**Background**
Small machine shops and assembly lines lift castings, motors and gearboxes of up to 150 kg by hand-held hoist or by two people. They need a floor-standing, pillar-mounted articulated balancing manipulator: one operator steers the load by hand while the machine carries its weight. Columns stand within the work area, so the arm must be able to bend round them from either side.

**Goals**
- Carry 150 kg anywhere from 0.9 m to 3.0 m from the pillar, all the way round, without counting turns.
- Move the hook from 150 mm above the floor to 1.5 m.
- Lift the full load at 25 m/min. The lift follows the hand, with no more than 30 N for full speed.
- Start swinging at full reach with no more than 40 N, and stay where it is left on a level floor.
- Hold the load when power fails. A single fault in the stop circuit must not keep the hoist running.

**Constraints**
- Ceiling at 3.0 m. Nothing may sweep more than 650 mm behind the pillar's axis. Beyond 0.9 m from the pillar, 1.9 m must stay free under the arms, apart from what hangs with the load.
- Complete mass up to 450 kg.
- Floor fixing: eight bonded M16 studs on a 390 mm square, at its corners and mid-sides.
- Supply: one 230 V single-phase 16 A socket; no compressed air.
- Dry, dusty indoor workshop; gloved hands.
- About 300 lifts a day, hoist duty group M4; any rope, chain or belt that lifts must be at least five times as strong as its load; proof load 125%.
- 200 machines a year, at a build cost of no more than €7,000 each.

---

**What the load does to the structure**

With a handle of about 4 kg, the rope carries 154 kg × 9.81 = 1.51 kN. At 3.0 m that is 4.5 kN m on the pillar. The outer arm, about 43 kg, adds 0.9 kN m. The inner arm with fork, elbow parts and brace, roughly 100 kg at 0.8 m, adds 0.8, the hoist behind the pillar takes back 0.1, and I take 6.1 kN m in all. The elbow sees about 2.7 kN m.

**Balancing without a counterweight**

At the permitted tail of 650 mm, a counterweight would need 150 × 3.0 / 0.65 = 692 kg, well over the mass limit. A pneumatic balancer has no air. So an electric servo hoist holds the load, and the arms only carry the rope.

Powering both arm joints would take two more sets of motor, reducer and drive. The cost aim rules that out, and the joints are swung by hand.

**Two nearly equal arms**

Arms of 2.0 and 1.0 m could not come nearer than 1.0 m. I choose 1450 and 1550 mm, folding 150° to either side onto rubber buffers. The hook then comes to 0.78 m from the pillar.

The inner arm is a 180 × 100 × 6 box. The outer one is 120 × 100 × 5, about 9 kg per metre lighter for the operator to swing. Its root stress is about 2.5 kN m / 73,600 mm³ = 34 MPa.

**The hoist behind the head**

At the tip, the motor and reducer alone would add 11 kg to what the hand swings, so the hoist sits behind the pillar. It is 520 mm long. Laid along the arm, behind a mounting face at 197 mm, it would reach 717 mm. Laid across, it sweeps about 540 mm. The 115 mm reducer lies inside the drum's 124 mm bore, which keeps the hoist short.

**Pillar, spindle and brace**

The pillar is 219 × 8 pipe. Stress is only 23 MPa; lean matters more, because a leaning axis lets the arms drift. The pipe leans 0.12° at its top under the full moment.

The head turns on two taper roller bearings, 80 × 125 × 29, with cone backs 226 mm apart. Each takes about 27 kN. The S355 spindle sees 6.1 kN m / 50,300 mm³ = 121 MPa at the lower cone's shoulder, before the notch effect of its 1.4 mm fillet.

A brace under the arm runs on the pillar with four rollers and takes part of this moment. A tie above the arm with the same 815 mm rise would end at 3.28 m, through the ceiling. Eccentric bushes set the rollers to the pipe. The sharing depends on that setting, so the bearings are sized to carry everything alone: 27 kN against a static rating of about 200 kN.

**Getting the rope round the elbow**

The rope runs above both arms and passes between two sheaves, one for each way of folding. If they were fixed to the inner arm, the rope at full fold would pull 72 mm off the elbow's axis: 109 N m, enough to swing the arm by itself. I put them on a carrier that swings to half the elbow's angle. The offset drops to 26 mm and the torque to 39 N m.

The carrier turns on a post that is the upper end of the elbow pin. At full fold the sheave's 2.9 kN acts 37 mm above the 20 mm journal's shoulder and gives 138 MPa, so the pin is 42CrMo4. That is without the notch effect: the shoulder is drawn sharp, and needs a fillet and a fatigue sum.

Each joint has a drag brake: disc springs press a phenolic plug with 4 kN on a dry 76 mm track. At a friction of 0.33 that holds 50 N m. At full reach this is 17 N at the hook to turn the whole arm, and 32 N to bend the elbow alone.

**Sizing the lift**

The drum's pitch diameter is 150 mm, so it needs 1.51 kN × 0.075 m = 113 N m. A 1 kW motor of 3.2 N m gives 3.2 × 50 × 0.94 = 150 N m through a 50:1 reducer. With 40:1 it would give 120 N m, only 6% above the steady need. At 3000 rpm the drum turns once a second: 28 m/min.

The motor's spring brake of 4 N m holds 200 N m at the drum. The 4 mm rotation-resistant rope breaks at 10 kN. The elbow sheaves have a 72 mm pitch diameter, 18 rope diameters, for group M4. A sliding guide follows the drum's groove and trips both limit switches.

**A handle that measures the hand**

The grip slides 19 mm either way between two springs and moves a potentiometer. Each spring has ten turns of 1.4 mm wire, 21 mm across, and gives 0.51 N/mm. Both together need 19 N at the end of travel. A load cell above the grip weighs the load for floating. Handle and hook each turn on a thrust bearing.

**Cables through endless joints**

The mains cord rises inside the pillar and spindle to a three-way slip ring under the head's cap, then loops to the hoist. The signal cable follows the arms, with a 390 mm loop at the elbow. From the tip a coiled cable reaches the handle's swivel, where a second slip ring takes over. The outer arm and handle carry no more than 24 V.

**Processes for 200 a year**

- Structure: laser-cut plate, pipe and box section in S235, welded; the spindle, its flange, the head and the elbow's hub are S355. Flange faces, fork bores and bearing seats are finished after welding, so that distortion does not reach the bearings.
- Hoist housing: sand-cast A356, drafted 1° both ways from its middle so that it needs no core. Pressure die casting would need a costly tool.
- Hoist covers: vacuum-formed ABS with 3° draft at the rim.
- Handle shells: sintered PA12, without moulds.
- Shafts, sheaves and drum: turned steel.
- Bought: motor, reducer, drive, bearings, seals, slip rings, load cell, rope and hook.

**Assembly and service**

The pillar is anchored first, on packs of slotted steel shims at its eight studs. A spirit level on its faced top flange shows when it stands plumb to 0.5 mm per metre. The packs are 15 mm high; between 11 and 19 mm they take out a floor slope of 14 mm per metre in any direction. About 6 kg of grout then fills the gap and must harden before the arm carries a load. The studs stand 62 mm out of the floor, and on the highest pack their nuts end at 57 mm. Shims and grout take their height from the floor, so the model below does not have them: it shows the base plate straight on the floor, and everything above it 15 mm too low. The spindle is bolted on with its lower cone already fitted, and the head is lowered over it. The brace's side plates are already welded to the arm; its strut, foot and rollers follow. The outer arm slides into the fork and the elbow pin comes up from below. Its nut stands 3 mm above the upper fork plate, and would catch the pin if its flange screws failed.

The hoist is built on its two end plates and hung on four M10 bolts. A hatch opens the way to the rope clamp. The friction screws are reached from outside.

**Check against the brief**

- 150 kg from 0.9 to 3.0 m: geometry met, 0.78 to 3.00 m; proof load to be tested.
- All round, bending either way: met, endless slewing and 150° each way.
- Hook travel: met, 113 to 1733 mm between the encoder's limits, with the base plate on its 15 mm packs; at full fold the rope's path is longer and the hook hangs about 15 mm higher.
- Speed: met, 28 m/min.
- Hand force: 19 N from the springs; friction to be tested.
- Swinging effort: 17 N from the brake at the pillar and 32 N from the one at the elbow, plus bearings, seals and rollers; to be tested, with little in hand at the elbow.
- Staying put: to be tested. At full fold only 11 N m remains at the elbow, and a sloping floor uses it up quickly. A slope of 11 / 2700, or 4 mm per metre, can set the loaded arm swinging, and less is enough because the load also leans the pillar and twists the inner arm. So the pillar is set plumb to 0.5 mm per metre, with shims and grout under its base plate.
- Power failure: not yet met. By calculation the brake holds 1.8 times the load's torque, but it sits on the motor, so coupling, reducer, key and drum hub stay in the load path. On a smooth shaft the coupling would hold by one M4 screw, and if that worked loose the load would drop: motor shaft and coupling are keyed, which makes both a little dearer. At the motor's peak of 9.5 N m the 6 x 6 x 25 key takes 1 kN, or 21 MPa on its flank of 19 x 2.5 mm. Reducer, drum key and hub must still be worked out for the shock of the brake closing at full speed.
- Stop circuit: not yet met. Two channels lead from the button to two relays, but these feed one line to contactor, drive and brake, and a short from it to 24 V could keep the hoist running. Each relay must switch a torque-off input of its own; to be tested.
- Ceiling, tail and headroom: met, 2662, about 540 and 2213 mm, on the same packs.
- Mass: about 390 kg and 7 kg of shims and grout, an estimate to be weighed.
- Floor studs: met, 18 mm holes on the 390 mm square.
- Supply: met in steady running, 1.3 kW or about 6 A; short peaks of about 15 A come close to the socket's 16 A and are to be tested.
- Duty: sheave ratio met at 18; life of the spindle's fillet and the friction plugs to be tested. At the fillet a notch factor of about 2.4 turns 121 into 290 MPa, reversed when a full load swings half round. S355 endures about 240 at best, so a sum must first prove the brace's share, or the spindle must be thicker.
- Rope: met, 6.6 times its load.
- Environment: for dry rooms only, as the covers do not keep water out. Dust can enter the hoist through the rope's slot; this and the 12 mm buttons under gloves are to be tested.
- Cost: not costed; parts and shop time must be added up against the €7,000 before release. Hand-swung joints, stock sections, sand casting and mould-free shells serve it.

One more compromise: the grip travels with the hook. At the lowest hook position the operator has to stoop to about 0.3 m above the floor. This stays open: a longer main shaft would raise the grip, but with the hook at 1.5 m too, and the buyer has yet to say how often loads are picked up so low.

The sums for reducer, drum key, hub, spindle, elbow pin and cost, and the stop circuit's wiring, hold up the release. Whatever they change is not yet in the model below.

design.py (build123d, millimetres) builds the pieces and their assembly, and ends with product, the parts list, where each made piece names the folder of its shop programs. Its other words: bodies: what moves as one, the first standing still; joins: how the copies of a body hold; joints: a tree, each at 0 in the pose drawn; flexible: thin and springy; stops: copies that meet at the end of a range; couples: gears, screws, belts and cables; followers: pushed along until they touch; springs: their two ends; cables: drawn only; order: each copy with the way it comes from, and how far; show: about six seconds of the product at work; stands: false if it is held, hung or bolted down; mounted: what a wall, door or bench holds; hosted: borne by the machine named in part_of; carries: the load of its use; yearly: how many are made in a year; spec: the ratings, loads, sizes and flows of such a product; drives: what moves each axis; tools: tool points with their payload; unit: two parts of one bought reducer or screw. Part 1 of 5:

FILE: design.py
"""Pillar-mounted folding-arm servo balancer: 150 kg at 3 m reach."""

import math
from functools import cache

from build123d import *


# ---- Axes and pose ----
SLEW, ELBOW, SWIVEL, HOOK_TURN = 35, -91, 102, -75
INNER_L, OUTER_L = 1450, 1550
ARM_Z = 2370  # middle of the inner arm; heights on both arms count from here
HANDLE_Z = 1356  # underside of the handle's chassis; heights on the handle count from here
ELBOW_FOLD = 150  # to either side, onto the buffers
LIFT_UP, LIFT_DOWN = 700, 1020  # the coil's turns close at 750, and the hook meets the floor at 1050
GRIP_TRAVEL = 19  # to either side
PAYLOAD = 150
ROPE_D, ROPE_Z = 4, 192  # rotation-resistant 19 x 7, breaking at 10 kN
MAINS_D, SIGNAL_D, PLUG_BODY, COUPLER_END = 8, 6, 52, 58

# ---- Stock and standards ----
THIN, PLATE, STOUT, SLAB, SHEET = 6, 8, 10, 20, 1.5
PITCH = {2: 0.4, 3: 0.5, 4: 0.7, 5: 0.8, 6: 1, 8: 1.25, 10: 1.5, 12: 1.75, 16: 2}
CLEAR = {2: 2.4, 3: 3.4, 4: 4.5, 5: 5.5, 6: 6.6, 8: 9, 10: 11, 12: 13.5, 16: 18}
HEXAGON = {6: (10, 4, 5.2), 8: (13, 5.3, 6.8), 10: (16, 6.4, 8.4), 12: (18, 7.5, 10.8), 16: (24, 10, 14.8), 20: (30, 12.5, 18)}  # across flats, head, nut
CAP_HEAD = {3: (5.5, 2.5), 4: (7, 3), 5: (8.5, 4), 6: (10, 5), 8: (13, 6), 10: (16, 8), 12: (18, 10)}  # head, key
WASHER = {6: (6.4, 12, 1.6), 8: (8.4, 16, 1.6), 10: (10.5, 20, 2), 12: (13, 24, 2.5), 16: (17, 30, 3)}
BUTTON_HEAD = (7.6, 2.2)  # ISO 7380 M4
LEAD_IN = 0.5
EDGE_BREAK = 0.4  # chamfer on open edges under paint, cut with a chamfer mill on the hoist housing and on plates over 300 long; shorter plates are tumbled
XH_PITCH = 2.5  # JST XH, the boards' 24 V sockets
TIGHT, SNUG = 0.03, 0.01  # interference of cups, bushes, pins and the fixed cone; of ball bearings and of the cone that is set
FINE = 1.5  # pitch of glands and of the large fine threads

# ---- Pillar ----
BASE_W, ANCHOR_PITCH, ANCHOR_L, DRAIN_D = 450, 195, 62, 40
RIB_COUNT, RIB_H, RIB_FOOT, RIB_TOP, RIB_TOE, SNIPE = 8, 300, 105, 28, 25, 12
PILLAR_D, PILLAR_WALL, PILLAR_L = 219, 8, 2148
INLET_ANGLE, INLET_Z, VENT_ANGLE, VENT_Z, VENT_D = 15, 315, -10, 1943, 12  # heights from the pipe's foot
EYE_ROD, EYE_HOLE, EYE_R, EYE_LEG, EYE_ANGLE, EYE_Z = 6, 6.2, 40, 20, 60, 787
FLANGE_D, FLANGE_PCD, FLANGE_BOLTS = 320, 270, 12
FLANGE_STOCK = 2  # faced off each flange after welding, so that the spindle stands in line with the rollers' track
FLANGE_RIB_H, FLANGE_RIB_TOP, FLANGE_RIB_FOOT = 145, 48, 26
FLANGE_Z = SLAB + PILLAR_L
SPINDLE_Z = FLANGE_Z + 2 * SLAB

SLEW_BEARING = (80, 125, 29, 29, 22, 11, 24)  # 32016: bore, outside, width, cone, cup, roller, rollers
CAGE_ROOM = 6  # a 32016 wants so much free behind its cup, for the cage
SLEW_SEAL, TOP_SEAL = (125, 150, 12), (80, 110, 10)  # the lowest seal passes over the lower cone
CONE_SEAT, SETTING_SEAT, CUP_SEAT, LOWER_SEAT_L, UPPER_SEAT_L = SLEW_BEARING[0] + TIGHT, SLEW_BEARING[0] + SNUG, SLEW_BEARING[1] - TIGHT, 48, 46
SPIGOT_D, SPIGOT_L, BEAD_ROOM_D, BEAD_ROOM = 90, 39, 156, 4
HUB_RIM, HUB_BEVEL, SEAL_LAND, SHOULDER_RING, SEAT_TAPER = 140, 7.5, 16.5, 100, 6  # the spindle's foot, bevelled for a weld right through the flange
SPINDLE_BORE, SPINDLE_FLOOR, SPINDLE_L, SLEW_THREAD = 30, 100, 263, 75
LOWER_SEAT, UPPER_SEAT = 20, 246  # backs of the two cones, above the flange
SEAT_FILLET = 1.4  # at the lower cone's shoulder, within the 32016's corner of 1.5
SLEW_NUT, LOCK_SCREW = (SLEW_THREAD, 98, 15.5), (6, 10)  # KMK 15: thread, outside, height; its locking screw
CHAMBER_D, CHAMBER_FLOOR, PILLAR_EARTH, EARTH_TURN, EARTH_THREAD = 58, 237, (22, 150), 143, 13  # the earth screw by radius and angle
HEAD_D, HEAD_BORE, HEAD_L, HEAD_GAP = 168, 108, 266, 4
HEAD_Z = SPINDLE_Z + HEAD_GAP
CAP_D, CAP_H, CAP_PCD, CAP_RECESS, CAP_GLAND_R, CAP_GLAND_TURN = 186, 12, 148, 110, 24, 225
COLLECTOR_D, COLLECTOR_L, COLLECTOR_END, COLLECTOR_PCD, COLLECTOR_NECK, COLLECTOR_TOP = 22, 36, 60, 42, 12, 22
DRIVE_PIN, DRIVE_PIN_R = (4, 26), 16
COLLECTOR_THREAD, CAP_THREAD, GLAND_THREAD, COUNTERSINK = 9, 12, 12, 13.6

# ---- Drag brake of slew and elbow: 4 kN on a dry track holds 50 N m; the rope pulls the folded arm round with 39 ----
TRACK_D, PLUG_D, PLUG_L, SLEW_PLUG_Z, ELBOW_PLUG_Z = 76, 25.2, 24, 110, -20
PLUG_THREAD, PLUG_BORE, PLUG_SCREW_FROM, PLUG_SCREW_TO, PLUG_FLATS, PLUG_FACE, PLUG_NUT = 32, 25.4, 6, 62, (24, 10), (43, 1.5), (36, 5)
DISC_OD, DISC_ID, DISC_T, DISC_CONE, DISC_PAIRS = 25, 12.2, 1.5, 0.28, 4  # DIN 2093 A 25, nested in pairs; the cone is 0.55 when free, so the stack is 1.1 shorter as fitted
PLUG_WASHER = (13, 25, 2)
STACK_FROM, PAIR_H = PLUG_L + PLUG_WASHER[2], 2 * DISC_T + DISC_CONE
STACK_TO = STACK_FROM + DISC_PAIRS * PAIR_H

# ---- Inner arm and brace ----
ARM_W, INNER_H, INNER_WALL, OUTER_H, OUTER_WALL = 100, 180, 6, 120, 5
INNER_FROM, INNER_TO, ARM_HOLE_X, CABLE_HOLE = 72, 1188, 1030, 16
BRACKET_FROM, BRACKET_TO, BRACKET_Z = 73, 187, 30
HOIST_PLATE_W, HOIST_PLATE_H, HOIST_BOLT_Y, HOIST_BOLT_Z = 170, 140, 70, (-5, 55)
SIDE_FROM, SIDE_TO, FOOT_Z, FOOT_H, FOOT_TOE, FOOT_HEEL = 183, 940, -905, 87, 170, 345
BRACE_ANGLE, BRACE_RUN, LIGHT_D, LIGHT_PITCH, LIGHT_COUNT, LIGHT_FIRST = 54, 130, 34, 96, 9, 92
STRUT_X, STRUT_D, STRUT_WALL, STRUT_TOP, STRUT_LUG = 267, 50, 4, -115, -225
STRUT_BOLTS = (-195, -843, -885)
EARS, EAR_Z, UNDER_Z = (278, 853), 116, -99
TIE_BOLTS = [*[(x, EAR_Z) for x in EARS], (STRUT_X, UNDER_Z), (370, UNDER_Z)]
FOOT_SCREWS = [(210, FOOT_Z + 20), (210, FOOT_Z + 45)]
PIPE_D, PIPE_WALL = 17.2, 2.3  # 3/8 inch pipe
ROLLER_D, ROLLER_ANGLE, ROLLER_SET, SLEEVE_HOLE = 44, 30, 2.5, 17.5
ECCENTRIC_HOLE, ECCENTRIC_COLLAR, ROLLER_PIN, ROLLER_WASHER, ROLLER_SPACER = 22, (30, 27, 5), (12, 45, 10), (13, 37, 3), (12.2, 18)
ROLLER_R = (PILLAR_D + ROLLER_D) / 2
LUG_L, LUG_H, LUG_Y, INNER_LUGS, OUTER_LUGS = 56, 24, -30, (570, 990), (305, 720, 1220)
CLIP_X, CLIP_Z, CLIP_Y, CLIP_POST_X, CLIP_W, CLIP_T = 112, 134, -14, 160, 30, 4

# ---- Bush on the sheave post and the circlips, as sold ----
POST_BUSH_BORE = 20  # shaft diameter
POST_BUSH_OD = 23  # housing bore
POST_BUSH_L = 21.5  # length in all, flange included
POST_BUSH_FLANGE = 30  # flange diameter
POST_BUSH_WALL = 1.5  # wall and flange thickness
POST_BUSH_CH = 0.6  # length of the 20 degree lead-in outside
CIRCLIP_T = 1.2  # ring thickness
CIRCLIP_LUG = 4  # height of the lugs, across the ring
CIRCLIP_B = 2.6  # ring's width opposite the gap
CIRCLIP_HOLE = 2  # plier holes
CIRCLIP_WIDE = 4  # width of a lug, along the ring
CIRCLIP_GROOVE = 19  # groove diameter
CIRCLIP_GAP = 3.6  # gap between the lugs, fitted

# ---- Elbow ----
FORK_W, FORK_TAIL_W, FORK_SHOULDER, FORK_UPPER, FORK_LOWER, FORK_NOSE = 140, 76, 320, 390, 460, 95
BACK_T, FORK_RIB_X, KEEL_X, KEEL_Y, KEEL_H = 12, 1138, 1130, 30, 62
BUFFER_D, BUFFER_H, BUFFER_Y, BUFFER_Z, CROSSING_Z = 50, 30, 45, 20, 62
CABLE_NOTCH, CABLE_NOTCH_Z = (12, 28, 6), 66  # depth, height, corner radius
HOOP_X, HOOP_ROD, HOOP_R, HOOP_LEG = 1280, 10, 40, 68
ELBOW_BEARING = (50, 90, 21.75, 20, 17, 10, 19)  # 30210
ELBOW_SEAL, SPACER_SEAL, ELBOW_NUT = (60, 90, 10), (60, 80, 8), (50, 70, 12.5)  # the nut is a KMK 10
CONE_BACK, RING_TOP, TRACK_L = 75, 113, 76  # from the middle of the fork
SHIM = (50, 62, 0.5)  # picked on the bench for 0 to 0.05 of end play
ELBOW_SHANK, ELBOW_SEAT = ELBOW_BEARING[0] - 0.01, ELBOW_BEARING[1] - TIGHT  # the pin is g6: its nut clamps the cones
FORK_BORE, RING_BORE, SPACER_BORE = ELBOW_SEAL[0] + 0.04, ELBOW_BEARING[0] + 0.03, ELBOW_BEARING[0] + 0.1
FORK_CUTS = (57, 58, 59, 59.7)  # from the laser's hole, pass by pass, once the fork is welded
ROOT_D, ROOT_BORE, ROOT_L = 133, 78, 174
LOOP_CLIP_ANGLE, LOOP_CLIP_Z, WALL_CLIPS, WALL_CLIP_Z = 190, 45, (110, 330), 55
PIN_HEAD_D, PIN_HEAD_H, PIN_SUNK, PIN_PCD, PIN_THREAD_TOP, POST_D, JOURNAL_D = 88, 7, 1, 73, 127, 27, 19.97
BALL, SHEAVE_BALL = (12, 32, 10, 18.4), (20, 37, 9, 25.6)  # 6201 in a roller, two 61904 in a sheave: bore, outside, width, inner ring
LIP, ROLLER_LIP, LIP_STEP = 3, 2, 2.5
GROOVE_R, GROOVE_ANGLE = 2.15, 45  # a sheave's groove to ISO 16625: radius of the floor, angle between the flanks
SHEAVE_D, SHEAVE_PITCH_D, SHEAVE_Y = 80, 18 * ROPE_D, 41  # 18 rope diameters, for group M4 of ISO 4308
ROLLER_W, SHEAVE_W = 13, 2 * SHEAVE_BALL[2] + LIP
ROLLER_SEAT = ROLLER_W - ROLLER_LIP
PIN_COLLAR, CARRIER_W, CLIP_PLAY, PIN_END = (25, 5), 40, 0.3, 3.5
CARRIER_TOP = ROPE_Z - SHEAVE_W / 2 - PIN_COLLAR[1]
CARRIER_Z = CARRIER_TOP - SLAB
POST_SHOULDER, CIRCLIP_Z = CARRIER_Z - POST_BUSH_WALL, CARRIER_TOP + CLIP_PLAY
POST_TOP = CIRCLIP_Z + PIN_END

# ---- Outer arm ----
OUTER_FROM, OUTER_TO, OUTER_Z = 49.5, 1440, 25
CHEEK = [(1320, -32), (1452, -32), (1542, 96), (1568, 116), (1568, 182), (1550, 202), (1432, 202), (1327, 85), (1320, 85)]
TIP_PITCH_D, TIP_SHEAVE_D = 76, 84
TIP_X, TIP_Z = OUTER_L - TIP_PITCH_D / 2, ROPE_Z - TIP_PITCH_D / 2
TIP_PIN_HEAD, TIP_PIN_FIT, TIP_TUBE = (28, 4), 20.05, (21, 25)
ROPE_GAP, KEEPER_L, KEEPER_T = ROPE_D / 2, 40, 4  # keeper and front plate stand half a rope from the sheave's rim
FRONT_X, FRONT_Z, FRONT_H = TIP_X + TIP_SHEAVE_D / 2 + ROPE_GAP, 157, 50
OUTLET_Z, OUTLET_D, OUTLET_RIM, OUTLET_H, OUTLET_BORE, OUTLET_FLOOR, OUTLET_PCD = 100, 80, 98, 62, 64, 8, 72
OUTLET_RIM_T, RIM_PCD, LID_D, LID_T, LID_THREAD = 6, 89, 88, 6, 12
OUTLET_INLET_Z, OUTLET_COIL, BUSH_D, BUSH_BARB, BUSH_NOSE = -32, (21, 0), 14, 14.4, 3
END_VENT, END_VENT_Z = 5, -20
TERMINAL_AT = (-3, -20)
COIL_R, COIL_TURNS, COIL_SAG = 46, 21, 0.36

HOIST_X, HOIST_Z = -350, 117
HOUSING_W, HOUSING_H, HOUSING_CUT, HOUSING_R, HOUSING_HALF, HOUSING_WALL, DRAFT = 294, 320, 55, 30, 85, 11, 1
PAD_X, PAD_FROM, PAD_TO, PAD_WALL, HOUSING_BACK = 153, -142, 95, 20, -144
BOSS_D, CORNER_SCREW, DOWEL_X = 30, (106, 119), 130
SPOT_FACE, DOWEL_D, DOWEL_FIT, DOWEL_DEPTH, CORNER_THREAD, PAD_THREAD, COVER_THREAD = 25, 6, 6.05, 12, 20, 20, 10
WINDOW_W, WINDOW_FROM, WINDOW_TO = 16, -12, 18
SIGNAL_GLAND, MAINS_GLAND = (20, 40), (-70, 50)  # y, z on the pad; x, z on the underside
HATCH_AT, HATCH_WAY, HATCH_SIZE, HATCH_PITCH, HATCH_T = (-55, 21.5), (50, 103), (80, 123), (66, 90), 2  # y, z on the back
END_W, END_H, END_CUT, END_R, END_T = 280, 306, 54, 12, 15
COVER_WALL, COVER_GAP, COVER_RIM, COVER_H, COVER_KNEE, COVER_FACE, COVER_CREASE, COVER_SCREW = 2.8, 0.15, 0.5, 175, 118, (238, 204), 4, 50
COVER_LEAN = math.tan(math.radians(3))  # draft of the rim
DRUM_PITCH_D, DRUM_D, DRUM_BORE, DRUM_FROM, DRUM_TO, DRUM_GROOVED, LEAD = 150, 150, 124, -38, 62, 30, 6
DRUM_ROOT, GROOVE_FLOOR, DRUM_PCD, DRUM_SCREWS, WRAPS = DRUM_PITCH_D - ROPE_D, 2.4, 134, 8, 5
CLAMP_Z, CLAMP_SPAN, CLAMP_ANGLE, CLAMP_SIZE, CLAMP_SLOT = 46, 16, 0, (28, 20, 10), (5, 3.6)
ROPE_WAY, ROPE_WAY_FLOOR, ROPE_LIP_X = 8, -3.5, 41
HUB_THREAD, KEYWAY_TO, END_WASHER_D, END_WASHER_T = 11, 15.8, 32, 6
HUB_T, HUB_D, DRUM_BEARING = 12, 46, (40, 62, 12, 47)  # 61908
SHAFT_D, SHAFT_L, KEY = 25, 45, (8, 7, 36)  # key to DIN 6885
REDUCER_D, REDUCER_FLANGE, REDUCER_PILOT, REDUCER_FIT, REDUCER_PCD, RATIO = 115, 150, 112, 112.05, 133, 50
MOTOR_W, MOTOR_L, MOTOR_PILOT, MOTOR_PCD, MOTOR_SHAFT, COUPLING_SCREW, COUPLING_TURN = 80, 148, 70, 90, 19, (14, 5, 68), 120
MOTOR_KEY, MOTOR_KEY_SUNK, MOTOR_KEYWAY_TO = (6, 6, 25), 3.5, 12.3  # key to DIN 6885, opposite the coupling's slit
ROD_D, ROD_FIT, ROD_SLOT, ROD_X, ROD_Y, ROD_SEAT = 10, 10.1, 12, 40, 100, 8
GUIDE_BORE, GUIDE_D, GUIDE_FROM, GUIDE_TO, GUIDE_TOP, GUIDE_BLOCK, GUIDE_LUG, GUIDE_LUG_H, GUIDE_SCREW_X = 156, 182, -17, 8, 112, 104, 208, 16, 97
FOLLOWER_D, FOLLOWER_SEAT, FOLLOWER_L, FOLLOWER_KNURL, FOLLOWER_Z = 4, 3.92, 36, 10, -2 * LEAD
SWITCH_T, SWITCH_PITCH, SWITCH_HINGE, SWITCH_PRESSED = 6.4, 9.5, (-8.6, 7.6), 14.4
RAIL_Y, RAIL_T, RAIL_W, RAIL_SCREW, SWITCH_SPACER = GUIDE_TOP + 1, 2, 40, (12, 128), 5
SWITCH_X, SWITCH_Y = 7, RAIL_Y - SWITCH_SPACER
STRIKER, STRIKER_OUT, STRIKER_AT = (6, 30), 5, (14, SWITCH_Y - SWITCH_T / 2)  # a quarter turn moves a limit by 20 mm of rope
OVERRUN = 25  # of rope, from the switch to the end of the lift
ROPE_PER_DEGREE = math.pi * DRUM_PITCH_D / 360
GUIDE_PER_ROPE = LEAD / 360 / ROPE_PER_DEGREE
UPPER_LIMIT = GUIDE_FROM - STRIKER_OUT - (LIFT_UP - OVERRUN) * GUIDE_PER_ROPE - SWITCH_PRESSED
LOWER_LIMIT = GUIDE_TO + STRIKER_OUT + (LIFT_DOWN - OVERRUN) * GUIDE_PER_ROPE + SWITCH_PRESSED
PASS_D, MOTOR_PASS, BACK_PASSES = 26, (-108, 66), [(108, 66), (-104, -10), (62, -122)]
DRIVE_AT, DRIVE_SIZE, DRIVE_SPAN = (48, 6), (55, 160, 118), 172
CONTACTOR_AT, CONTACTOR_SIZE, CONTACTOR_SPAN = (107, 10), (45, 58, 57), 68
FUSE_AT, FUSE_SIZE, FUSE_SPAN = (105, -68), (36, 40, 40), 50
EARTH_AT, EARTH_LUG_T, EARTH_WASHER = (36, -104), 0.8, (4.3, 8, 0.5)
RESISTOR_AT, RESISTOR_SIZE, RESISTOR_SPAN = (-95, -25), (40, 100, 20), 112
SUPPLY_AT, SUPPLY_SIZE, SUPPLY_HOLES, TRAY_SPAN, TRAY_T = (-40, -82), (99, 82, 30), (74, 62), 96, 2
BOARD_AT, BOARD_SIZE, BOARD_HOLES, BOARD_T, STANDOFF = (-46, 72), (110, 80), (100, 70), 1.6, 6
BOARD_SOCKETS = {"supply": (-30, -32), "handle": (-2, -32), "limits": (28, -32), "contactor": (30, 32), "drive": (4, 32), "brake": (-24, 32)}

STEM_D, STUD, THRUST, STEM_BUSH = 14.97, 12, (15, 28, 9), (19, 10)  # the stems are 15 f7, in bushes of 15 H7 and thrust bearings 51102
SWIVEL_D, SWIVEL_RIM, SWIVEL_BORE, SWIVEL_PCD = 70, 84, 44, 57
CUP_FROM, CUP_FLOOR, CUP_TO, SWIVEL_TOP, EYE_PIN_Z = 100, 135, 156, 190, 178
STATOR_TOP, STATOR_SCREW, WIRE_ROOM, NUT_ROOM, NUT_ROOM_TOP, CROWN_HOLE = 108, (120, 104), 40, 26, 164.5, 48
CUP_INLET, INLET_TURN, INLET_FACE = 118.5, 40, (18, 1.2)
SOCKET_L, SOCKET_H, ELBOW_PLUG = 9, 12, (18, 14, 26)  # M12 connector; the plug's outlet by its height, its inner end and its mouth
TOMMY_D, TOMMY_Z, STUD_SLOT, CELL_FLATS = 5, 58, (3, 2), 24
COIL_CLIP_ANGLE, COIL_CLIP_Z, CLIP_REACH, CLIP_BAND, CLIP_THREAD = 310, 142, 13, 1.6, 10
EYE_PIN, EYE_PIN_L, EYE_PIN_SEAT, EYE_SLOT = 10, 30, 22, (10, 28)
EYE_SLOT_FLOOR, EYE_HEAD, EYE_THREAD, SWIVEL_THREAD, COLLAR_THREAD, STEM_FIT, SLEEVE_BUSH = 166, 17, 16, 13, 8, 15.1, 17
CELL_D, CELL_H, CHASSIS_T = 28, 44, 5
CHASSIS = [(-46, 17), (-14, 40), (30, 40), (37, 30)]  # one half
SHELL_WALL, SHELL_BOTTOM, BAND_FROM, BAND_TO, SHELL_TOP = 3, -19, 2, 52, 98
BAND = (-54, 66, 112, 50, 24)  # rear, front, width, rear and front corners
CROWN, CROWN_FROM, SHELL_FOOT = (-42, 40, 84, 38, 22), 60, (-35, 37, 70, 33, 31)
POSTS = [(x, s * y) for x, y in ((50, 40), (-32, 36)) for s in (1, -1)]
PANEL_Z, WINDOW, BUTTON_Y, BUTTON_D, LAMP_Y, LAMP_Z = 27, (26, 14), 24, 12, 20, 42
STOP_Z, STOP_D, SOCKET_ANGLE, SOCKET_R, SOCKET_Z, SENSOR_X, SENSOR_D = 78, 16, -130, 51, 72, 44, 5
HANDLE_BOARD = (-14, 46, 80, 17)  # rear, front, width, half its notch
HANDLE_BOARD_HOLES = [(x, s * y) for x, y in ((-8, 33), (28, 33)) for s in (1, -1)]
HANDLE_SOCKETS = {"swivel": (10, 35), "cell": (10, -35), "pot": (-6, 24), "sensor": (-6, -24), "stop": (40, 19), "panel": (40, 0), "tool": (40, -19)}
COLLAR_D, COLLAR_BORE, COLLAR_FROM, COLLAR_PCD = 63, 50, -46, 56.5
SLEEVE_D, SLEEVE_BORE, SLEEVE_FROM, SLEEVE_FLANGE, SLEEVE_WEB = 32, 28, -142, 48, (-88, -80)
GRIP_D, GRIP_END_D, GRIP_L = 38, 36, 118
SPRING_D, SPRING_WIRE, SPRING_L, SHOULDER_D, SHOULDER_H = 21, 1.4, 68, 22, 12
GUARD_D, GUARD_FROM, GUARD_TO = 67, -172, -118
SLEEVE_FLATS, TONGUE_W, TONGUE_PLAY = 40, 20, 0.25
PUSH_ROD_D, PUSH_ROD_FIT, LEVER_HOLE = 6, 8, 4.5
PUSH_ROD_X, POT_X, POT_Z, POT_SPAN, POT_FOOT = -19.5, -30, 47, 65, (-40, 11)
HOOK_HOUSING_D, HOOK_HOUSING_TOP, HOOK_HOUSING_END, HOOK_THREAD, HOOK_THREAD_L = 49, -175, -213, 36, 16
CLEVIS_D, CLEVIS_SLOT, CLEVIS_END, CLEVIS_ROOF, CLEVIS_ROOM, HOOK_PIN_Z, HOOK_PIN_FIT = 28, 12, -247, -224, 24, -236, 8.2
HOOK_BOLT = (8, 30, 6)  # ISO 7379: shoulder, its length, thread; hook and both cheeks bear on the shoulder


# ---- Features that many pieces share ----
def disc(d, z0, z1, mode=Mode.ADD):
    with Locations((0, 0, (z0 + z1) / 2)):
        Cylinder(d / 2, abs(z1 - z0), mode=mode)


def bore(d, z0, z1):
    disc(d, z0, z1, Mode.SUBTRACT)


def block(w, h, z0, z1, mode=Mode.ADD):
    with Locations((0, 0, (z0 + z1) / 2)):
        Box(w, h, abs(z1 - z0), mode=mode)


def tapped(d, depth):
    """A blind thread, with its core hole two pitches deeper."""
    bore(d, 0, -depth)
    bore(d - PITCH[d], 0, -depth - 2 * PITCH[d])


def ease(piece, size, *rims):
    """Lead-in chamfers on round rims, each given by diameter and height."""
    chamfer([e for e in piece.edges().filter_by(GeomType.CIRCLE) for d, z in rims if abs(2 * e.radius - d) < 1e-3 and (e.arc_center - Vector(0, 0, z)).length < 1e-3], size)


def polar(r, angle):
    return r * math.cos(math.radians(angle)), r * math.sin(math.radians(angle))


def ring(pcd, count, start=0):
    return [polar(pcd / 2, start + 360 * k / count) for k in range(count)]


def corners(x, y, centre=(0, 0)):
    return [(centre[0] + a * x, centre[1] + b * y) for a in (1, -1) for b in (1, -1)]


def feet(centre, span):
    return [(centre[0], centre[1] + s * span / 2) for s in (1, -1)]


def radial(angle, r, z):
    """A place on a cylinder, its z pointing outward."""
    return Rot(0, 0, angle) * Pos(r, 0, z) * Rot(0, 90, 0)


def flat(points, z):
    return [Pos(x, y, z) for x, y in points]


FLIP, UPRIGHT, ALONG = Rot(180, 0, 0), Rot(90, 0, 0), Rot(0, 90, 0)


def box_section(w, h, wall, x0):
    with BuildSketch(Plane.YZ.offset(x0)) as section:
        RectangleRounded(w, h, 2 * wall)
        RectangleRounded(w - 2 * wall, h - 2 * wall, wall, mode=Mode.SUBTRACT)
    return section.sketch


def octagon(w, h, cut, r):
    with BuildSketch() as outline:
        Rectangle(w, h)
        chamfer(outline.vertices(), cut)
        if r:
            fillet(outline.vertices(), r)
    return outline.sketch


# ---- Pillar ----
ANCHORS = [(a * ANCHOR_PITCH, b * ANCHOR_PITCH) for a in (-1, 0, 1) for b in (-1, 0, 1) if a or b]
EYE_HOLES = [radial(EYE_ANGLE, PILLAR_D / 2, EYE_Z + s * EYE_R) for s in (1, -1)]


def make_base_plate():
    with BuildPart() as plate:
        with BuildSketch():
            RectangleRounded(BASE_W, BASE_W, 5)
            Circle(DRAIN_D / 2, mode=Mode.SUBTRACT)
            with Locations(*ANCHORS):
                Circle(CLEAR[16] / 2, mode=Mode.SUBTRACT)  # M16 anchors
        extrude(amount=SLAB)
    return plate.part


def make_base_rib():
    with BuildPart() as rib:
        with BuildSketch():
            Polygon((SNIPE, 0), (RIB_FOOT, 0), (RIB_FOOT, RIB_TOE), (RIB_TOP, RIB_H), (0, RIB_H), (0, SNIPE), align=None)
        extrude(amount=STOUT)
    return rib.part


def make_pillar():
    with BuildPart() as pipe:
        disc(PILLAR_D, 0, PILLAR_L)
        bore(PILLAR_D - 2 * PILLAR_WALL, 0, PILLAR_L)
        with Locations(radial(INLET_ANGLE, PILLAR_D / 2, INLET_Z)):
            bore(16, 0, -2 * PILLAR_WALL)  # M16 x 1.5 gland
        with Locations(radial(VENT_ANGLE, PILLAR_D / 2, VENT_Z)):
            bore(VENT_D, 0, -2 * PILLAR_WALL)
        with Locations(*EYE_HOLES):
            bore(EYE_HOLE, 0, -2 * PILLAR_WALL)
    return pipe.part


def bent_hoop(rod, r, leg):
    with BuildPart() as hoop:
        with BuildLine(Plane.XZ):
            Line((-r, 0), (-r, leg))
            ThreePointArc((-r, leg), (0, leg + r), (r, leg))
            Line((r, leg), (r, 0))
        with BuildSketch():
            with Locations((-r, 0)):
                Circle(rod / 2)
        sweep()
    return hoop.part


def make_pillar_eye():
    return bent_hoop(EYE_ROD, EYE_R, EYE_LEG)


def make_pillar_flange():
    with BuildPart() as flange:
        disc(FLANGE_D, 0, SLAB)
        bore(SPIGOT_D, 0, SLAB)  # centres the spindle
        bore(BEAD_ROOM_D, SLAB - BEAD_ROOM, SLAB)  # room for the spindle's weld
        with PolarLocations(FLANGE_PCD / 2, FLANGE_BOLTS):
            bore(CLEAR[12], 0, SLAB)
    return flange.part


def make_flange_rib():
    with BuildPart() as rib:
        with BuildSketch():
            Polygon((0, -SNIPE), (0, -FLANGE_RIB_H), (FLANGE_RIB_FOOT, -FLANGE_RIB_H), (FLANGE_RIB_TOP, 0), (SNIPE, 0), align=None)
        extrude(amount=PLATE)
    return rib.part


def make_spindle_flange():
    with BuildPart() as flange:
        disc(FLANGE_D, 0, SLAB)
        bore(HUB_RIM, 0, SLAB)
        with PolarLocations(FLANGE_PCD / 2, FLANGE_BOLTS):
            bore(12, 0, SLAB)  # M12
    return flange.part


def make_spindle():
    spigot, rim, seat_top = SPIGOT_D - 0.08, HUB_RIM - 0.08, LOWER_SEAT + LOWER_SEAT_L
    with BuildPart() as spindle:
        disc(spigot, -SPIGOT_L, 0)
        with BuildSketch(Plane.XZ):
            Polygon((0, -SLAB), (SLEW_SEAL[0] / 2, -SLAB), (rim / 2, HUB_BEVEL - SLAB), (rim / 2, -HUB_BEVEL), (SLEW_SEAL[0] / 2, 0), (0, 0), align=None)
        revolve(axis=Axis.Z)
        disc(SLEW_SEAL[0], 0, SEAL_LAND)
        disc(SHOULDER_RING, 0, LOWER_SEAT)
        disc(CONE_SEAT, LOWER_SEAT, seat_top)
        with Locations((0, 0, seat_top + SEAT_TAPER / 2)):
            Cone(CONE_SEAT / 2, TRACK_D / 2, SEAT_TAPER)  # leads cone and seal on
        disc(TRACK_D, LOWER_SEAT, UPPER_SEAT - 2)
        disc(SETTING_SEAT, UPPER_SEAT - UPPER_SEAT_L, UPPER_SEAT - 2)
        disc(SLEW_THREAD - 4, UPPER_SEAT - 2, UPPER_SEAT + 2)  # thread relief
        disc(SLEW_THREAD, UPPER_SEAT + 2, SPINDLE_L)  # M75 x 2
        bore(CHAMBER_D, CHAMBER_FLOOR, SPINDLE_L)
        bore(SPINDLE_BORE, SPINDLE_FLOOR, SPINDLE_L)
        bore(16 - FINE, -SPIGOT_L, SPINDLE_FLOOR)
        bore(16, -SPIGOT_L, GLAND_THREAD - SPIGOT_L)  # M16 x 1.5 gland, from which the cord hangs
        ease(spindle, 1, (spigot, -SPIGOT_L), (SETTING_SEAT, UPPER_SEAT - 2), (SLEW_THREAD, SPINDLE_L))
        ease(spindle, 1.5, (SLEW_SEAL[0], SEAL_LAND))
        fillet(spindle.edges().filter_by(GeomType.CIRCLE).filter_by(lambda e: abs(2 * e.radius - CONE_SEAT) < 0.01).sort_by(Axis.Z)[0], SEAT_FILLET)
        with Locations(*flat(ring(COLLECTOR_PCD, 3), CHAMBER_FLOOR)):
            tapped(4, COLLECTOR_THREAD)
        with Locations(Pos(*polar(*PILLAR_EARTH), CHAMBER_FLOOR)):
            tapped(4, EARTH_THREAD)
    return spindle.part


# ---- Head and inner arm ----
LOWER_CUP = LOWER_SEAT + SLEW_BEARING[2] - HEAD_GAP  # shoulders in the head
UPPER_CUP = UPPER_SEAT - SLEW_BEARING[2] - HEAD_GAP
SEAL_DEPTH, INNER_SEAL_DEPTH = SLEW_SEAL[2] + 1, TOP_SEAL[2] + CAGE_ROOM
KEY_WAY = radial(90, HEAD_D / 2, UPPER_SEAT + SLEW_NUT[2] / 2 - HEAD_GAP)


def brake_port(d, z):
    """Thread and spot face for the friction screw, in a round of this size."""
    with Locations(radial(90, d / 2, z)):
        bore(PLUG_FACE[0], 0, -PLUG_FACE[1])
        bore(PLUG_THREAD, 0, -d / 4)  # M32 x 1.5


def make_head():
    with BuildPart() as head:
        disc(HEAD_D, 0, HEAD_L)
        bore(HEAD_BORE, 0, HEAD_L)
        bore(SLEW_SEAL[1], 0, SEAL_DEPTH)
        bore(CUP_SEAT, 0, LOWER_CUP)
        bore(TOP_SEAL[1], 0, LOWER_CUP + INNER_SEAL_DEPTH)
        bore(TOP_SEAL[1], UPPER_CUP - INNER_SEAL_DEPTH, HEAD_L)
        bore(CUP_SEAT, UPPER_CUP, HEAD_L)
        ease(head, 1, (SLEW_SEAL[1], 0), (CUP_SEAT, SEAL_DEPTH), (CUP_SEAT, HEAD_L))
        ease(head, LEAD_IN, (TOP_SEAL[1], LOWER_CUP), (TOP_SEAL[1], UPPER_CUP))
        with Locations(*flat(ring(CAP_PCD, 4, 45), HEAD_L)):
            tapped(6, CAP_THREAD)
        brake_port(HEAD_D, SLEW_PLUG_Z)
        with Locations(KEY_WAY):
            bore(8, 0, -HEAD_D / 4)  # M8, plugged: the key's way to the slew nut's locking screw
    return head.part


def make_head_cap():
    pilot = SLEW_BEARING[1] - 0.3
    with BuildPart() as cap:
        disc(CAP_D, 0, CAP_H)
        disc(pilot, -3, 0)
        bore(CAP_RECESS, -3, CAP_H / 2)
        bore(16, 0, CAP_H)  # M16 x 1.5 gland
        with Locations((DRIVE_PIN_R, 0)):
            bore(DRIVE_PIN[0], 0, CAP_H)  # its pin turns the slip ring
        ease(cap, 1, (CAP_D, CAP_H), (CAP_D, 0), (pilot, -3))
        with Locations(*flat(ring(CAP_PCD, 4, 45), CAP_H)):
            CounterSinkHole(CLEAR[6] / 2, COUNTERSINK / 2, counter_sink_angle=90)
    return cap.part


def make_friction_plug():
    """Its end is hollowed to the track, whose crown is z = 0."""
    with BuildPart() as plug:
        disc(PLUG_D, -3, PLUG_L)
        ease(plug, LEAD_IN, (PLUG_D, PLUG_L))
        with Locations(Pos(0, 0, -TRACK_D / 2) * ALONG):
            bore(TRACK_D, -PLUG_D, PLUG_D)
    return plug.part


def make_friction_screw():
    """Hollow: it guides the plug and the disc springs behind it."""
    across, high = PLUG_FLATS
    with BuildPart() as screw:
        disc(PLUG_THREAD, PLUG_SCREW_FROM, PLUG_SCREW_TO)  # M32 x 1.5
        bore(PLUG_BORE, PLUG_SCREW_FROM, STACK_TO)
        ease(screw, 1, (PLUG_THREAD, PLUG_SCREW_FROM), (PLUG_THREAD, PLUG_SCREW_TO))
        ease(screw, LEAD_IN, (PLUG_BORE, PLUG_SCREW_FROM))
        with GridLocations(0, 2 * across, 1, 2):
            block(PLUG_THREAD, across, PLUG_SCREW_TO - high, PLUG_SCREW_TO, Mode.SUBTRACT)
    return screw.part


def make_inner_arm():
    with BuildPart() as arm:
        extrude(box_section(ARM_W, INNER_H, INNER_WALL, INNER_FROM), INNER_TO - INNER_FROM)
        Cylinder(HEAD_D / 2, INNER_H, mode=Mode.SUBTRACT)
        with Locations((ARM_HOLE_X, 0, INNER_H / 2)):
            bore(CABLE_HOLE, 0, -2 * INNER_WALL)
    return arm.part


def make_hoist_bracket():
    with BuildPart() as bracket:
        extrude(box_section(ARM_W, OUTER_H, OUTER_WALL, BRACKET_FROM), BRACKET_TO - BRACKET_FROM)
        Cylinder(HEAD_D / 2, OUTER_H, mode=Mode.SUBTRACT)
    return bracket.part


def make_hoist_plate():
    with BuildPart() as plate:
        with BuildSketch():
            RectangleRounded(HOIST_PLATE_W, HOIST_PLATE_H, 8)
            with Locations(*[(s * HOIST_BOLT_Y, z - BRACKET_Z) for s in (1, -1) for z in HOIST_BOLT_Z]):
                Circle(CLEAR[10] / 2, mode=Mode.SUBTRACT)
            Circle(STOUT / 2, mode=Mode.SUBTRACT)  # vents the bracket
        extrude(amount=STOUT)
    return plate.part


def make_bracket_gusset():
    with BuildPart() as gusset:
        with BuildSketch():
            Polygon((0, -PLATE), (0, -118), (6, -118), (62, -6), (62, 0), (PLATE, 0), align=None)
        extrude(amount=PLATE)
    return gusset.part


def make_arm_gusset():
    with BuildPart() as gusset:
        with BuildSketch():
            Polygon((0, -PLATE), (0, -60), (10, -60), (142, -12), (142, 0), (PLATE, 0), align=None)
            with Locations((22, -36)):
                Circle(7, mode=Mode.SUBTRACT)
        extrude(amount=PLATE)
    return gusset.part


def brace_x(z, inset=0):
    """Where the brace's outer edge, or a line inset from it, is at height z."""
    return FOOT_HEEL - inset + (z - FOOT_Z) / math.tan(math.radians(BRACE_ANGLE))


def make_side_plate():
    top, left, right, ankle = INNER_H / 2, STRUT_X - STRUT_D / 2, STRUT_X + STRUT_D / 2, FOOT_Z + FOOT_H
    ears = [p for x in reversed(EARS) for p in ((x + 42, top), (x + 14, EAR_Z + 18), (x - 14, EAR_Z + 18), (x - 42, top))]
    armpit, lug = (brace_x(-top, BRACE_RUN), -top), TIE_BOLTS[-1][0]
    with BuildPart() as plate:
        with BuildSketch() as outline:
            Polygon((FOOT_TOE, FOOT_Z), (FOOT_HEEL, FOOT_Z), (SIDE_TO, FOOT_Z + (SIDE_TO - FOOT_HEEL) * math.tan(math.radians(BRACE_ANGLE))), (SIDE_TO, top), *ears,
                    (SIDE_FROM + 36, top), (SIDE_FROM + 32, top + 12), (SIDE_FROM, top + 12), (SIDE_FROM, -top), (left, -top), (left, STRUT_LUG), (right, STRUT_LUG),
                    (right, UNDER_Z - 24), (lug + 15, UNDER_Z - 24), (lug + 40, -top), armpit, (brace_x(ankle, BRACE_RUN), ankle), (FOOT_TOE + 38, ankle), align=None)
            fillet([v for v in outline.vertices() if (v.X, v.Y) == (left, -top) or math.dist((v.X, v.Y), armpit) < 0.01], 28)
            fillet([v for v in outline.vertices() if v.Y > EAR_Z or v.Y == STRUT_LUG or v.Y == UNDER_Z - 24], 8)
            with Locations(Location((FOOT_HEEL - BRACE_RUN / 2, FOOT_Z), BRACE_ANGLE)):
                with Locations(*[(LIGHT_FIRST + k * LIGHT_PITCH, 0) for k in range(LIGHT_COUNT)]):
                    Circle(LIGHT_D / 2, mode=Mode.SUBTRACT)
            with Locations(*TIE_BOLTS, (EARS[1], UNDER_Z), *[(STRUT_X, z) for z in STRUT_BOLTS]):
                Circle(CLEAR[12] / 2, mode=Mode.SUBTRACT)
            with Locations(*FOOT_SCREWS):
                Circle(CLEAR[8] / 2, mode=Mode.SUBTRACT)
        extrude(amount=PLATE)
    return plate.part


def tube_spacer(inside, outside, length):
    with BuildPart() as spacer:
        disc(outside, 0, length)
        bore(inside, 0, length)
    return spacer.part


def make_tie_spacer():
    return tube_spacer(PIPE_D - 2 * PIPE_WALL, PIPE_D, ARM_W)


def make_strut():
    with BuildPart() as strut:
        with BuildSketch():
            RectangleRounded(STRUT_D, ARM_W, 2 * STRUT_WALL)
            RectangleRounded(STRUT_D - 2 * STRUT_WALL, ARM_W - 2 * STRUT_WALL, STRUT_WALL, mode=Mode.SUBTRACT)
        extrude(amount=STRUT_TOP - FOOT_Z)
        with Locations(*[Pos(0, 0, z - FOOT_Z) * UPRIGHT for z in STRUT_BOLTS]):
            Hole(SLEEVE_HOLE / 2)  # spacers take the bolts' pull
    return strut.part


ROLLERS = [Rot(0, 0, s * ROLLER_ANGLE) * Pos(ROLLER_R, 0, 0) * Rot(0, 0, s * 90) for s in (-1, 1)]
ECCENTRICS = [roller * Pos(-ROLLER_SET, 0, 0) for roller in ROLLERS]  # in the middle of their setting


def make_foot_plate():
    half = [(FOOT_HEEL, ARM_W / 2 + PLATE), (FOOT_TOE, ARM_W / 2 + PLATE), (128, 92), (82, 92)]
    with BuildPart() as plate:
        with BuildSketch() as outline:
            Polygon(*half, *[(x, -y) for x, y in reversed(half)], align=None)
            fillet(outline.vertices().filter_by(lambda v: 100 < v.X < FOOT_HEEL), 20)
            Circle(PILLAR_D / 2 + 4, mode=Mode.SUBTRACT)
            with Locations(*ECCENTRICS):
                Circle(ECCENTRIC_HOLE / 2, mode=Mode.SUBTRACT)
        extrude(amount=STOUT)
    return plate.part


def make_foot_ear():
    end = STRUT_X - STRUT_D / 2 - PLATE
    with BuildPart() as ear:
        with BuildSketch():
            Polygon((FOOT_TOE + 6, FOOT_Z), (end, FOOT_Z), (end, FOOT_Z + 64), (FOOT_TOE + 34, FOOT_Z + 64), align=None)
            with Locations(*FOOT_SCREWS):
                Circle(4, mode=Mode.SUBTRACT)  # M8
        extrude(amount=PLATE)
    return ear.part


def make_eccentric_bush():
    """Turned by its flats, it sets a pair of rollers to the pillar; their screw then clamps it."""
    collar, across, high = ECCENTRIC_COLLAR
    body, end = ECCENTRIC_HOLE - 0.1, 0.5 - STOUT
    with BuildPart() as bush:
        disc(collar, 0, high)
        disc(body, end, 0)
        ease(bush, LEAD_IN, (body, end))
        block(collar, across, end, high, Mode.INTERSECT)
        with Locations((ROLLER_SET, 0)):
            bore(ROLLER_PIN[0] + 0.1, end, high)
    return bush.part


def bearing_wheel(d, ball, width, deep, pitch_d=0):
    """A roller with a lip above its bearing, or a sheave with one between its two."""
    seat = ball[1] - SNUG
    with BuildPart() as wheel:
        disc(d, 0, width)
        bore(ball[1] - 2 * LIP_STEP, 0, width)
        bore(seat, 0, deep)
        ease(wheel, LEAD_IN, (seat, 0), (d, 0), (d, width))
        if pitch_d:
            bore(seat, width - deep, width)
            ease(wheel, LEAD_IN, (seat, width))
            flank = math.radians(GROOVE_ANGLE / 2)
            apex = (pitch_d - ROPE_D) / 2 + GROOVE_R - GROOVE_R / math.sin(flank)
            mouth = (d / 2 - apex) * math.tan(flank)
            with BuildSketch(Plane.XZ) as groove:
                Polygon((apex, width / 2), (d / 2, width / 2 - mouth), (d / 2, width / 2 + mouth), align=None)
                fillet(groove.vertices().sort_by(Axis.X)[0], GROOVE_R)
            revolve(axis=Axis.Z, mode=Mode.SUBTRACT)
    return wheel.part


def make_brace_roller():
    return bearing_wheel(ROLLER_D, BALL, ROLLER_W, ROLLER_SEAT)


def make_bearing_spacer():
    return tube_spacer(*ROLLER_SPACER, LIP)


def make_cable_lug():
    with BuildPart() as lug:
        with BuildSketch() as outline:
            Trapezoid(LUG_L, LUG_H, 70, align=(Align.CENTER, Align.MIN))
            fillet(outline.vertices().group_by(Axis.Y)[-1], 6)
            with Locations((0, LUG_H / 2)):
                Circle(4.5, mode=Mode.SUBTRACT)
        extrude(amount=THIN)
    return lug.part


def angle_section(leg_x, leg_y, t):
    """A strip bent square, radius t inside; its outer corner is the origin."""
    with BuildSketch() as section:
        Polygon((0, 0), (leg_x, 0), (leg_x, t), (t, t), (t, leg_y), (0, leg_y), align=None)
        fillet(section.vertices().sort_by_distance((t, t, 0))[0], t)
        fillet(section.vertices().sort_by_distance((0, 0, 0))[0], 2 * t)
    return section.sketch


def make_clip_post():
    with BuildPart() as post:
        extrude(angle_section(CLIP_POST_X - CLIP_X + 15, CLIP_Z - INNER_H / 2, CLIP_T), CLIP_W / 2, both=True)
        with Locations(Pos(CLIP_POST_X - CLIP_X, 0, 0) * UPRIGHT):
            Hole(CLEAR[8] / 2)
    return post.part


# ---- Elbow ----
def fork_plate(tail, nose):
    half = [(0, FORK_W / 2), (-FORK_SHOULDER, FORK_W / 2), (-tail, FORK_TAIL_W / 2)]
    with BuildSketch() as outline:
        Polygon(*half, *[(x, -y) for x, y in reversed(half)], align=None)
        SlotArc(Edge.make_line((-1, 0), (nose - FORK_W / 2, 0)), FORK_W)
        Circle(FORK_BORE / 2, mode=Mode.SUBTRACT)
    return outline.sketch


def make_upper_fork_plate():
    with BuildPart() as plate:
        extrude(fork_plate(FORK_UPPER, FORK_W / 2), SLAB)
    return plate.part


def make_lower_fork_plate():
    with BuildPart() as plate:
        extrude(fork_plate(FORK_LOWER, FORK_NOSE), SLAB)
        bore(PIN_HEAD_D + 1, 0, PIN_SUNK)  # faced square to the bores
        with PolarLocations(PIN_PCD / 2, 3):
            bore(6, 0, SLAB)  # M6
    return plate.part


def make_back_plate():
    deep, high, corner = CABLE_NOTCH
    with BuildPart() as plate:
        with BuildSketch():
            Rectangle(FORK_W, INNER_H)
            with Locations((FORK_W / 2, CABLE_NOTCH_Z)):
                RectangleRounded(2 * deep, high, corner, mode=Mode.SUBTRACT)  # room for the outer arm's cable when the arm folds to the far side
            with Locations((0, CROSSING_Z)):
                Circle(6, mode=Mode.SUBTRACT)  # M12 x 1.5 gland
            with Locations((BUFFER_Y, BUFFER_Z), (-BUFFER_Y, BUFFER_Z)):
                Circle(5, mode=Mode.SUBTRACT)  # M10
        extrude(amount=BACK_T)
    return plate.part


def make_fork_rib():
    with BuildPart() as rib:
        with BuildSketch() as outline:
            Rectangle((FORK_W - ARM_W) / 2, INNER_H, align=(Align.MIN, Align.CENTER))
            chamfer(outline.vertices().group_by(Axis.X)[0], 5)
        extrude(amount=BACK_T)
    return rib.part


def make_keel():
    with BuildPart() as keel:
        with BuildSketch():
            Polygon((-140, 0), (-140, -5), (-36, -32), (-36, -KEEL_H), (0, -KEEL_H), (200, -5), (200, 0), align=None)
        extrude(amount=PLATE)
    return keel.part


def make_rope_hoop():
    return bent_hoop(HOOP_ROD, HOOP_R, HOOP_LEG)


FORK_Z = INNER_H / 2 + SLAB
PIN_SEAT = PIN_SUNK - FORK_Z
PIN_FOOT, ROOT_CUP, CONE_FRONT = PIN_SEAT - PIN_HEAD_H, CONE_BACK - ELBOW_BEARING[2], CONE_BACK - ELBOW_BEARING[3]


def circlip_end(z):
    """The end of a 20 mm pin, grooved for DIN 471 from z up."""
    disc(CIRCLIP_GROOVE, z, z + PIN_END)
    disc(JOURNAL_D, z + CIRCLIP_T + 0.1, z + PIN_END)


def make_elbow_pin():
    """Its nut clamps cones, spacer, shim and ring against its own shoulder, so the fork takes no thrust from the bearings."""
    crest = ELBOW_NUT[0] - 0.05  # the cones pass over the thread
    with BuildPart() as pin:
        disc(PIN_HEAD_D, PIN_FOOT, PIN_SEAT)
        disc(ELBOW_SEAL[0], PIN_SEAT, -CONE_BACK)
        disc(ELBOW_SHANK, -CONE_BACK, RING_TOP - 4)
        disc(ELBOW_NUT[0] - 2.4, RING_TOP - 4, RING_TOP - 1)  # thread relief
        disc(crest, RING_TOP - 1, PIN_THREAD_TOP)  # M50 x 1.5
        disc(POST_D, PIN_THREAD_TOP, POST_SHOULDER)
        disc(JOURNAL_D, POST_SHOULDER, CIRCLIP_Z)
        circlip_end(CIRCLIP_Z)
        ease(pin, 1, (crest, PIN_THREAD_TOP), (ELBOW_SEAL[0], -CONE_BACK), (PIN_HEAD_D, PIN_FOOT))
        ease(pin, LEAD_IN, (JOURNAL_D, POST_TOP))
        fillet(pin.edges().filter_by(GeomType.CIRCLE).filter_by(lambda e: abs(2 * e.radius - POST_D) < 0.01).sort_by(Axis.Z)[0], 3)
        with Locations(*[p * FLIP for p in flat(ring(PIN_PCD, 3), PIN_FOOT)]):
            CounterSinkHole(CLEAR[6] / 2, COUNTERSINK / 2, PIN_HEAD_H, 90)
    return pin.part


def make_elbow_ring():
    """Lies between the upper cone and the nut, and slides in the upper fork plate."""
    with BuildPart() as sleeve:
        disc(ELBOW_SEAL[0], CONE_BACK, RING_TOP)
        bore(RING_BORE, CONE_BACK, RING_TOP)
        ease(sleeve, 1, (ELBOW_SEAL[0], CONE_BACK))
        ease(sleeve, LEAD_IN, (RING_BORE, CONE_BACK))
    return sleeve.part

def make_cone_spacer():
    """Keeps the cones apart, and its middle is the brake's track."""
    top = CONE_FRONT - SHIM[2]
    with BuildPart() as spacer:
        disc(SPACER_SEAL[0], -CONE_FRONT, top)
        disc(TRACK_D, -TRACK_L / 2, TRACK_L / 2)
        bore(SPACER_BORE, -CONE_FRONT, top)
        ease(spacer, 1, (SPACER_SEAL[0], -CONE_FRONT), (SPACER_SEAL[0], top), (TRACK_D, -TRACK_L / 2), (SPACER_BORE, -CONE_FRONT))
    return spacer.part


def make_sheave_carrier():
    """Swings on the post to half the elbow's angle, which keeps the rope near the elbow's axis."""
    with BuildPart() as carrier:
        with BuildSketch():
            SlotCenterToCenter(2 * SHEAVE_Y, CARRIER_W, rotation=90)
            Circle(POST_BUSH_OD / 2, mode=Mode.SUBTRACT)
            with Locations((0, SHEAVE_Y), (0, -SHEAVE_Y)):
                Circle(SHEAVE_BALL[0] / 2, mode=Mode.SUBTRACT)
        extrude(amount=SLAB)
    return carrier.part


SHEAVE_CLIP_Z = PIN_COLLAR[1] + SHEAVE_W + CLIP_PLAY


def make_sheave_pin():
    seat, end = SHEAVE_BALL[0] + TIGHT, 1 - SLAB
    with BuildPart() as pin:
        disc(seat, end, 0)
        disc(PIN_COLLAR[0], 0, PIN_COLLAR[1])
        disc(JOURNAL_D, PIN_COLLAR[1], SHEAVE_CLIP_Z)
        circlip_end(SHEAVE_CLIP_Z)
        ease(pin, LEAD_IN, (seat, end), (JOURNAL_D, SHEAVE_CLIP_Z + PIN_END))
    return pin.part


def make_elbow_sheave():
    return bearing_wheel(SHEAVE_D, SHEAVE_BALL, SHEAVE_W, SHEAVE_BALL[2], SHEAVE_PITCH_D)


SPACER_SEAL_Z = ROOT_CUP - SPACER_SEAL[2] - 1
ON_LOOP_CLIP = radial(LOOP_CLIP_ANGLE, ROOT_D / 2, LOOP_CLIP_Z)


def make_elbow_root():
    half = ROOT_L / 2
    with BuildPart() as root:
        disc(ROOT_D, -half, half)
        bore(ROOT_BORE, -half, half)
        for s in (1, -1):
            bore(SPACER_SEAL[1], s * SPACER_SEAL_Z, s * half)
            bore(ELBOW_SEAT, s * ROOT_CUP, s * half)
            ease(root, LEAD_IN, (ELBOW_SEAT, s * half), (SPACER_SEAL[1], s * ROOT_CUP))
        brake_port(ROOT_D, ELBOW_PLUG_Z)
        with Locations(ON_LOOP_CLIP):
            tapped(4, CLIP_THREAD)
    return root.part


# ---- Outer arm ----
ON_WALL_CLIPS = [Pos(x, ARM_W / 2, WALL_CLIP_Z - OUTER_Z) * Rot(-90, 0, 0) for x in WALL_CLIPS]


def make_outer_arm():
    with BuildPart() as arm:
        extrude(box_section(ARM_W, OUTER_H, OUTER_WALL, OUTER_FROM), OUTER_TO - OUTER_FROM)
        Cylinder(ROOT_D / 2, OUTER_H, mode=Mode.SUBTRACT)
        with Locations(*ON_WALL_CLIPS):
            bore(4, 0, -OUTER_WALL)  # M4
    return arm.part


def make_outer_gusset():
    with BuildPart() as gusset:
        with BuildSketch():
            Polygon((0, -PLATE), (0, -46), (20, -46), (170, -5), (170, 0), (PLATE, 0), align=None)
        extrude(amount=PLATE)
    return gusset.part


def make_tip_cheek():
    with BuildPart() as cheek:
        with BuildSketch() as outline:
            Polygon(*[(x - TIP_X, z - TIP_Z) for x, z in CHEEK], align=None)
            fillet(outline.vertices().filter_by(lambda v: v.Y > 0), 12)
            Circle(TIP_PIN_FIT / 2, mode=Mode.SUBTRACT)
        extrude(amount=PLATE)
    return cheek.part


def make_arm_end_plate():
    with BuildPart() as plate:
        with BuildSketch():
            Rectangle(ARM_W, OUTER_H - 2 * OUTER_WALL + 4)
            with Locations((0, END_VENT_Z - OUTER_Z)):
                Circle(END_VENT / 2, mode=Mode.SUBTRACT)  # vents the arm while it is welded
        extrude(amount=THIN)
    return plate.part


def make_tip_front_plate():
    with BuildPart() as plate:
        with BuildSketch():
            Rectangle(ARM_W, FRONT_H)
            with GridLocations(32, 22, 2, 2):
                Circle(3, mode=Mode.SUBTRACT)
        extrude(amount=THIN)
    return plate.part


def make_outlet_plate():
    with BuildPart() as plate:
        with BuildSketch():
            Rectangle(56, ARM_W, align=(Align.MAX, Align.CENTER))
            Circle(ARM_W / 2)
            Circle(CABLE_HOLE / 2, mode=Mode.SUBTRACT)
            with PolarLocations(RIM_PCD / 2, 4, 45):
                Circle(2, mode=Mode.SUBTRACT)  # M4
        extrude(amount=PLATE)
    return plate.part


def make_rope_keeper():
    with BuildPart() as keeper:
        with BuildSketch():
            Rectangle(KEEPER_L, ARM_W)
        extrude(amount=KEEPER_T)
    return keeper.part


def make_tip_sheave():
    return bearing_wheel(TIP_SHEAVE_D, SHEAVE_BALL, SHEAVE_W, SHEAVE_BALL[2], TIP_PITCH_D)


TIP_PIN_SEAT, TIP_CLIP_Z = TIP_PIN_FIT + TIGHT, ARM_W + 2 * PLATE + 1


def make_tip_pin():
    head, high = TIP_PIN_HEAD
    with BuildPart() as pin:
        disc(head, -high, 0)
        disc(TIP_PIN_SEAT, 0, PLATE)  # tight in the near cheek, so that it cannot turn
        disc(JOURNAL_D, 0, TIP_CLIP_Z)
        circlip_end(TIP_CLIP_Z)
        ease(pin, 1, (head, -high), (JOURNAL_D, TIP_CLIP_Z + PIN_END))
    return pin.part


def make_tip_spacer():
    return tube_spacer(*TIP_TUBE, (ARM_W - SHEAVE_W) / 2 - 0.5)
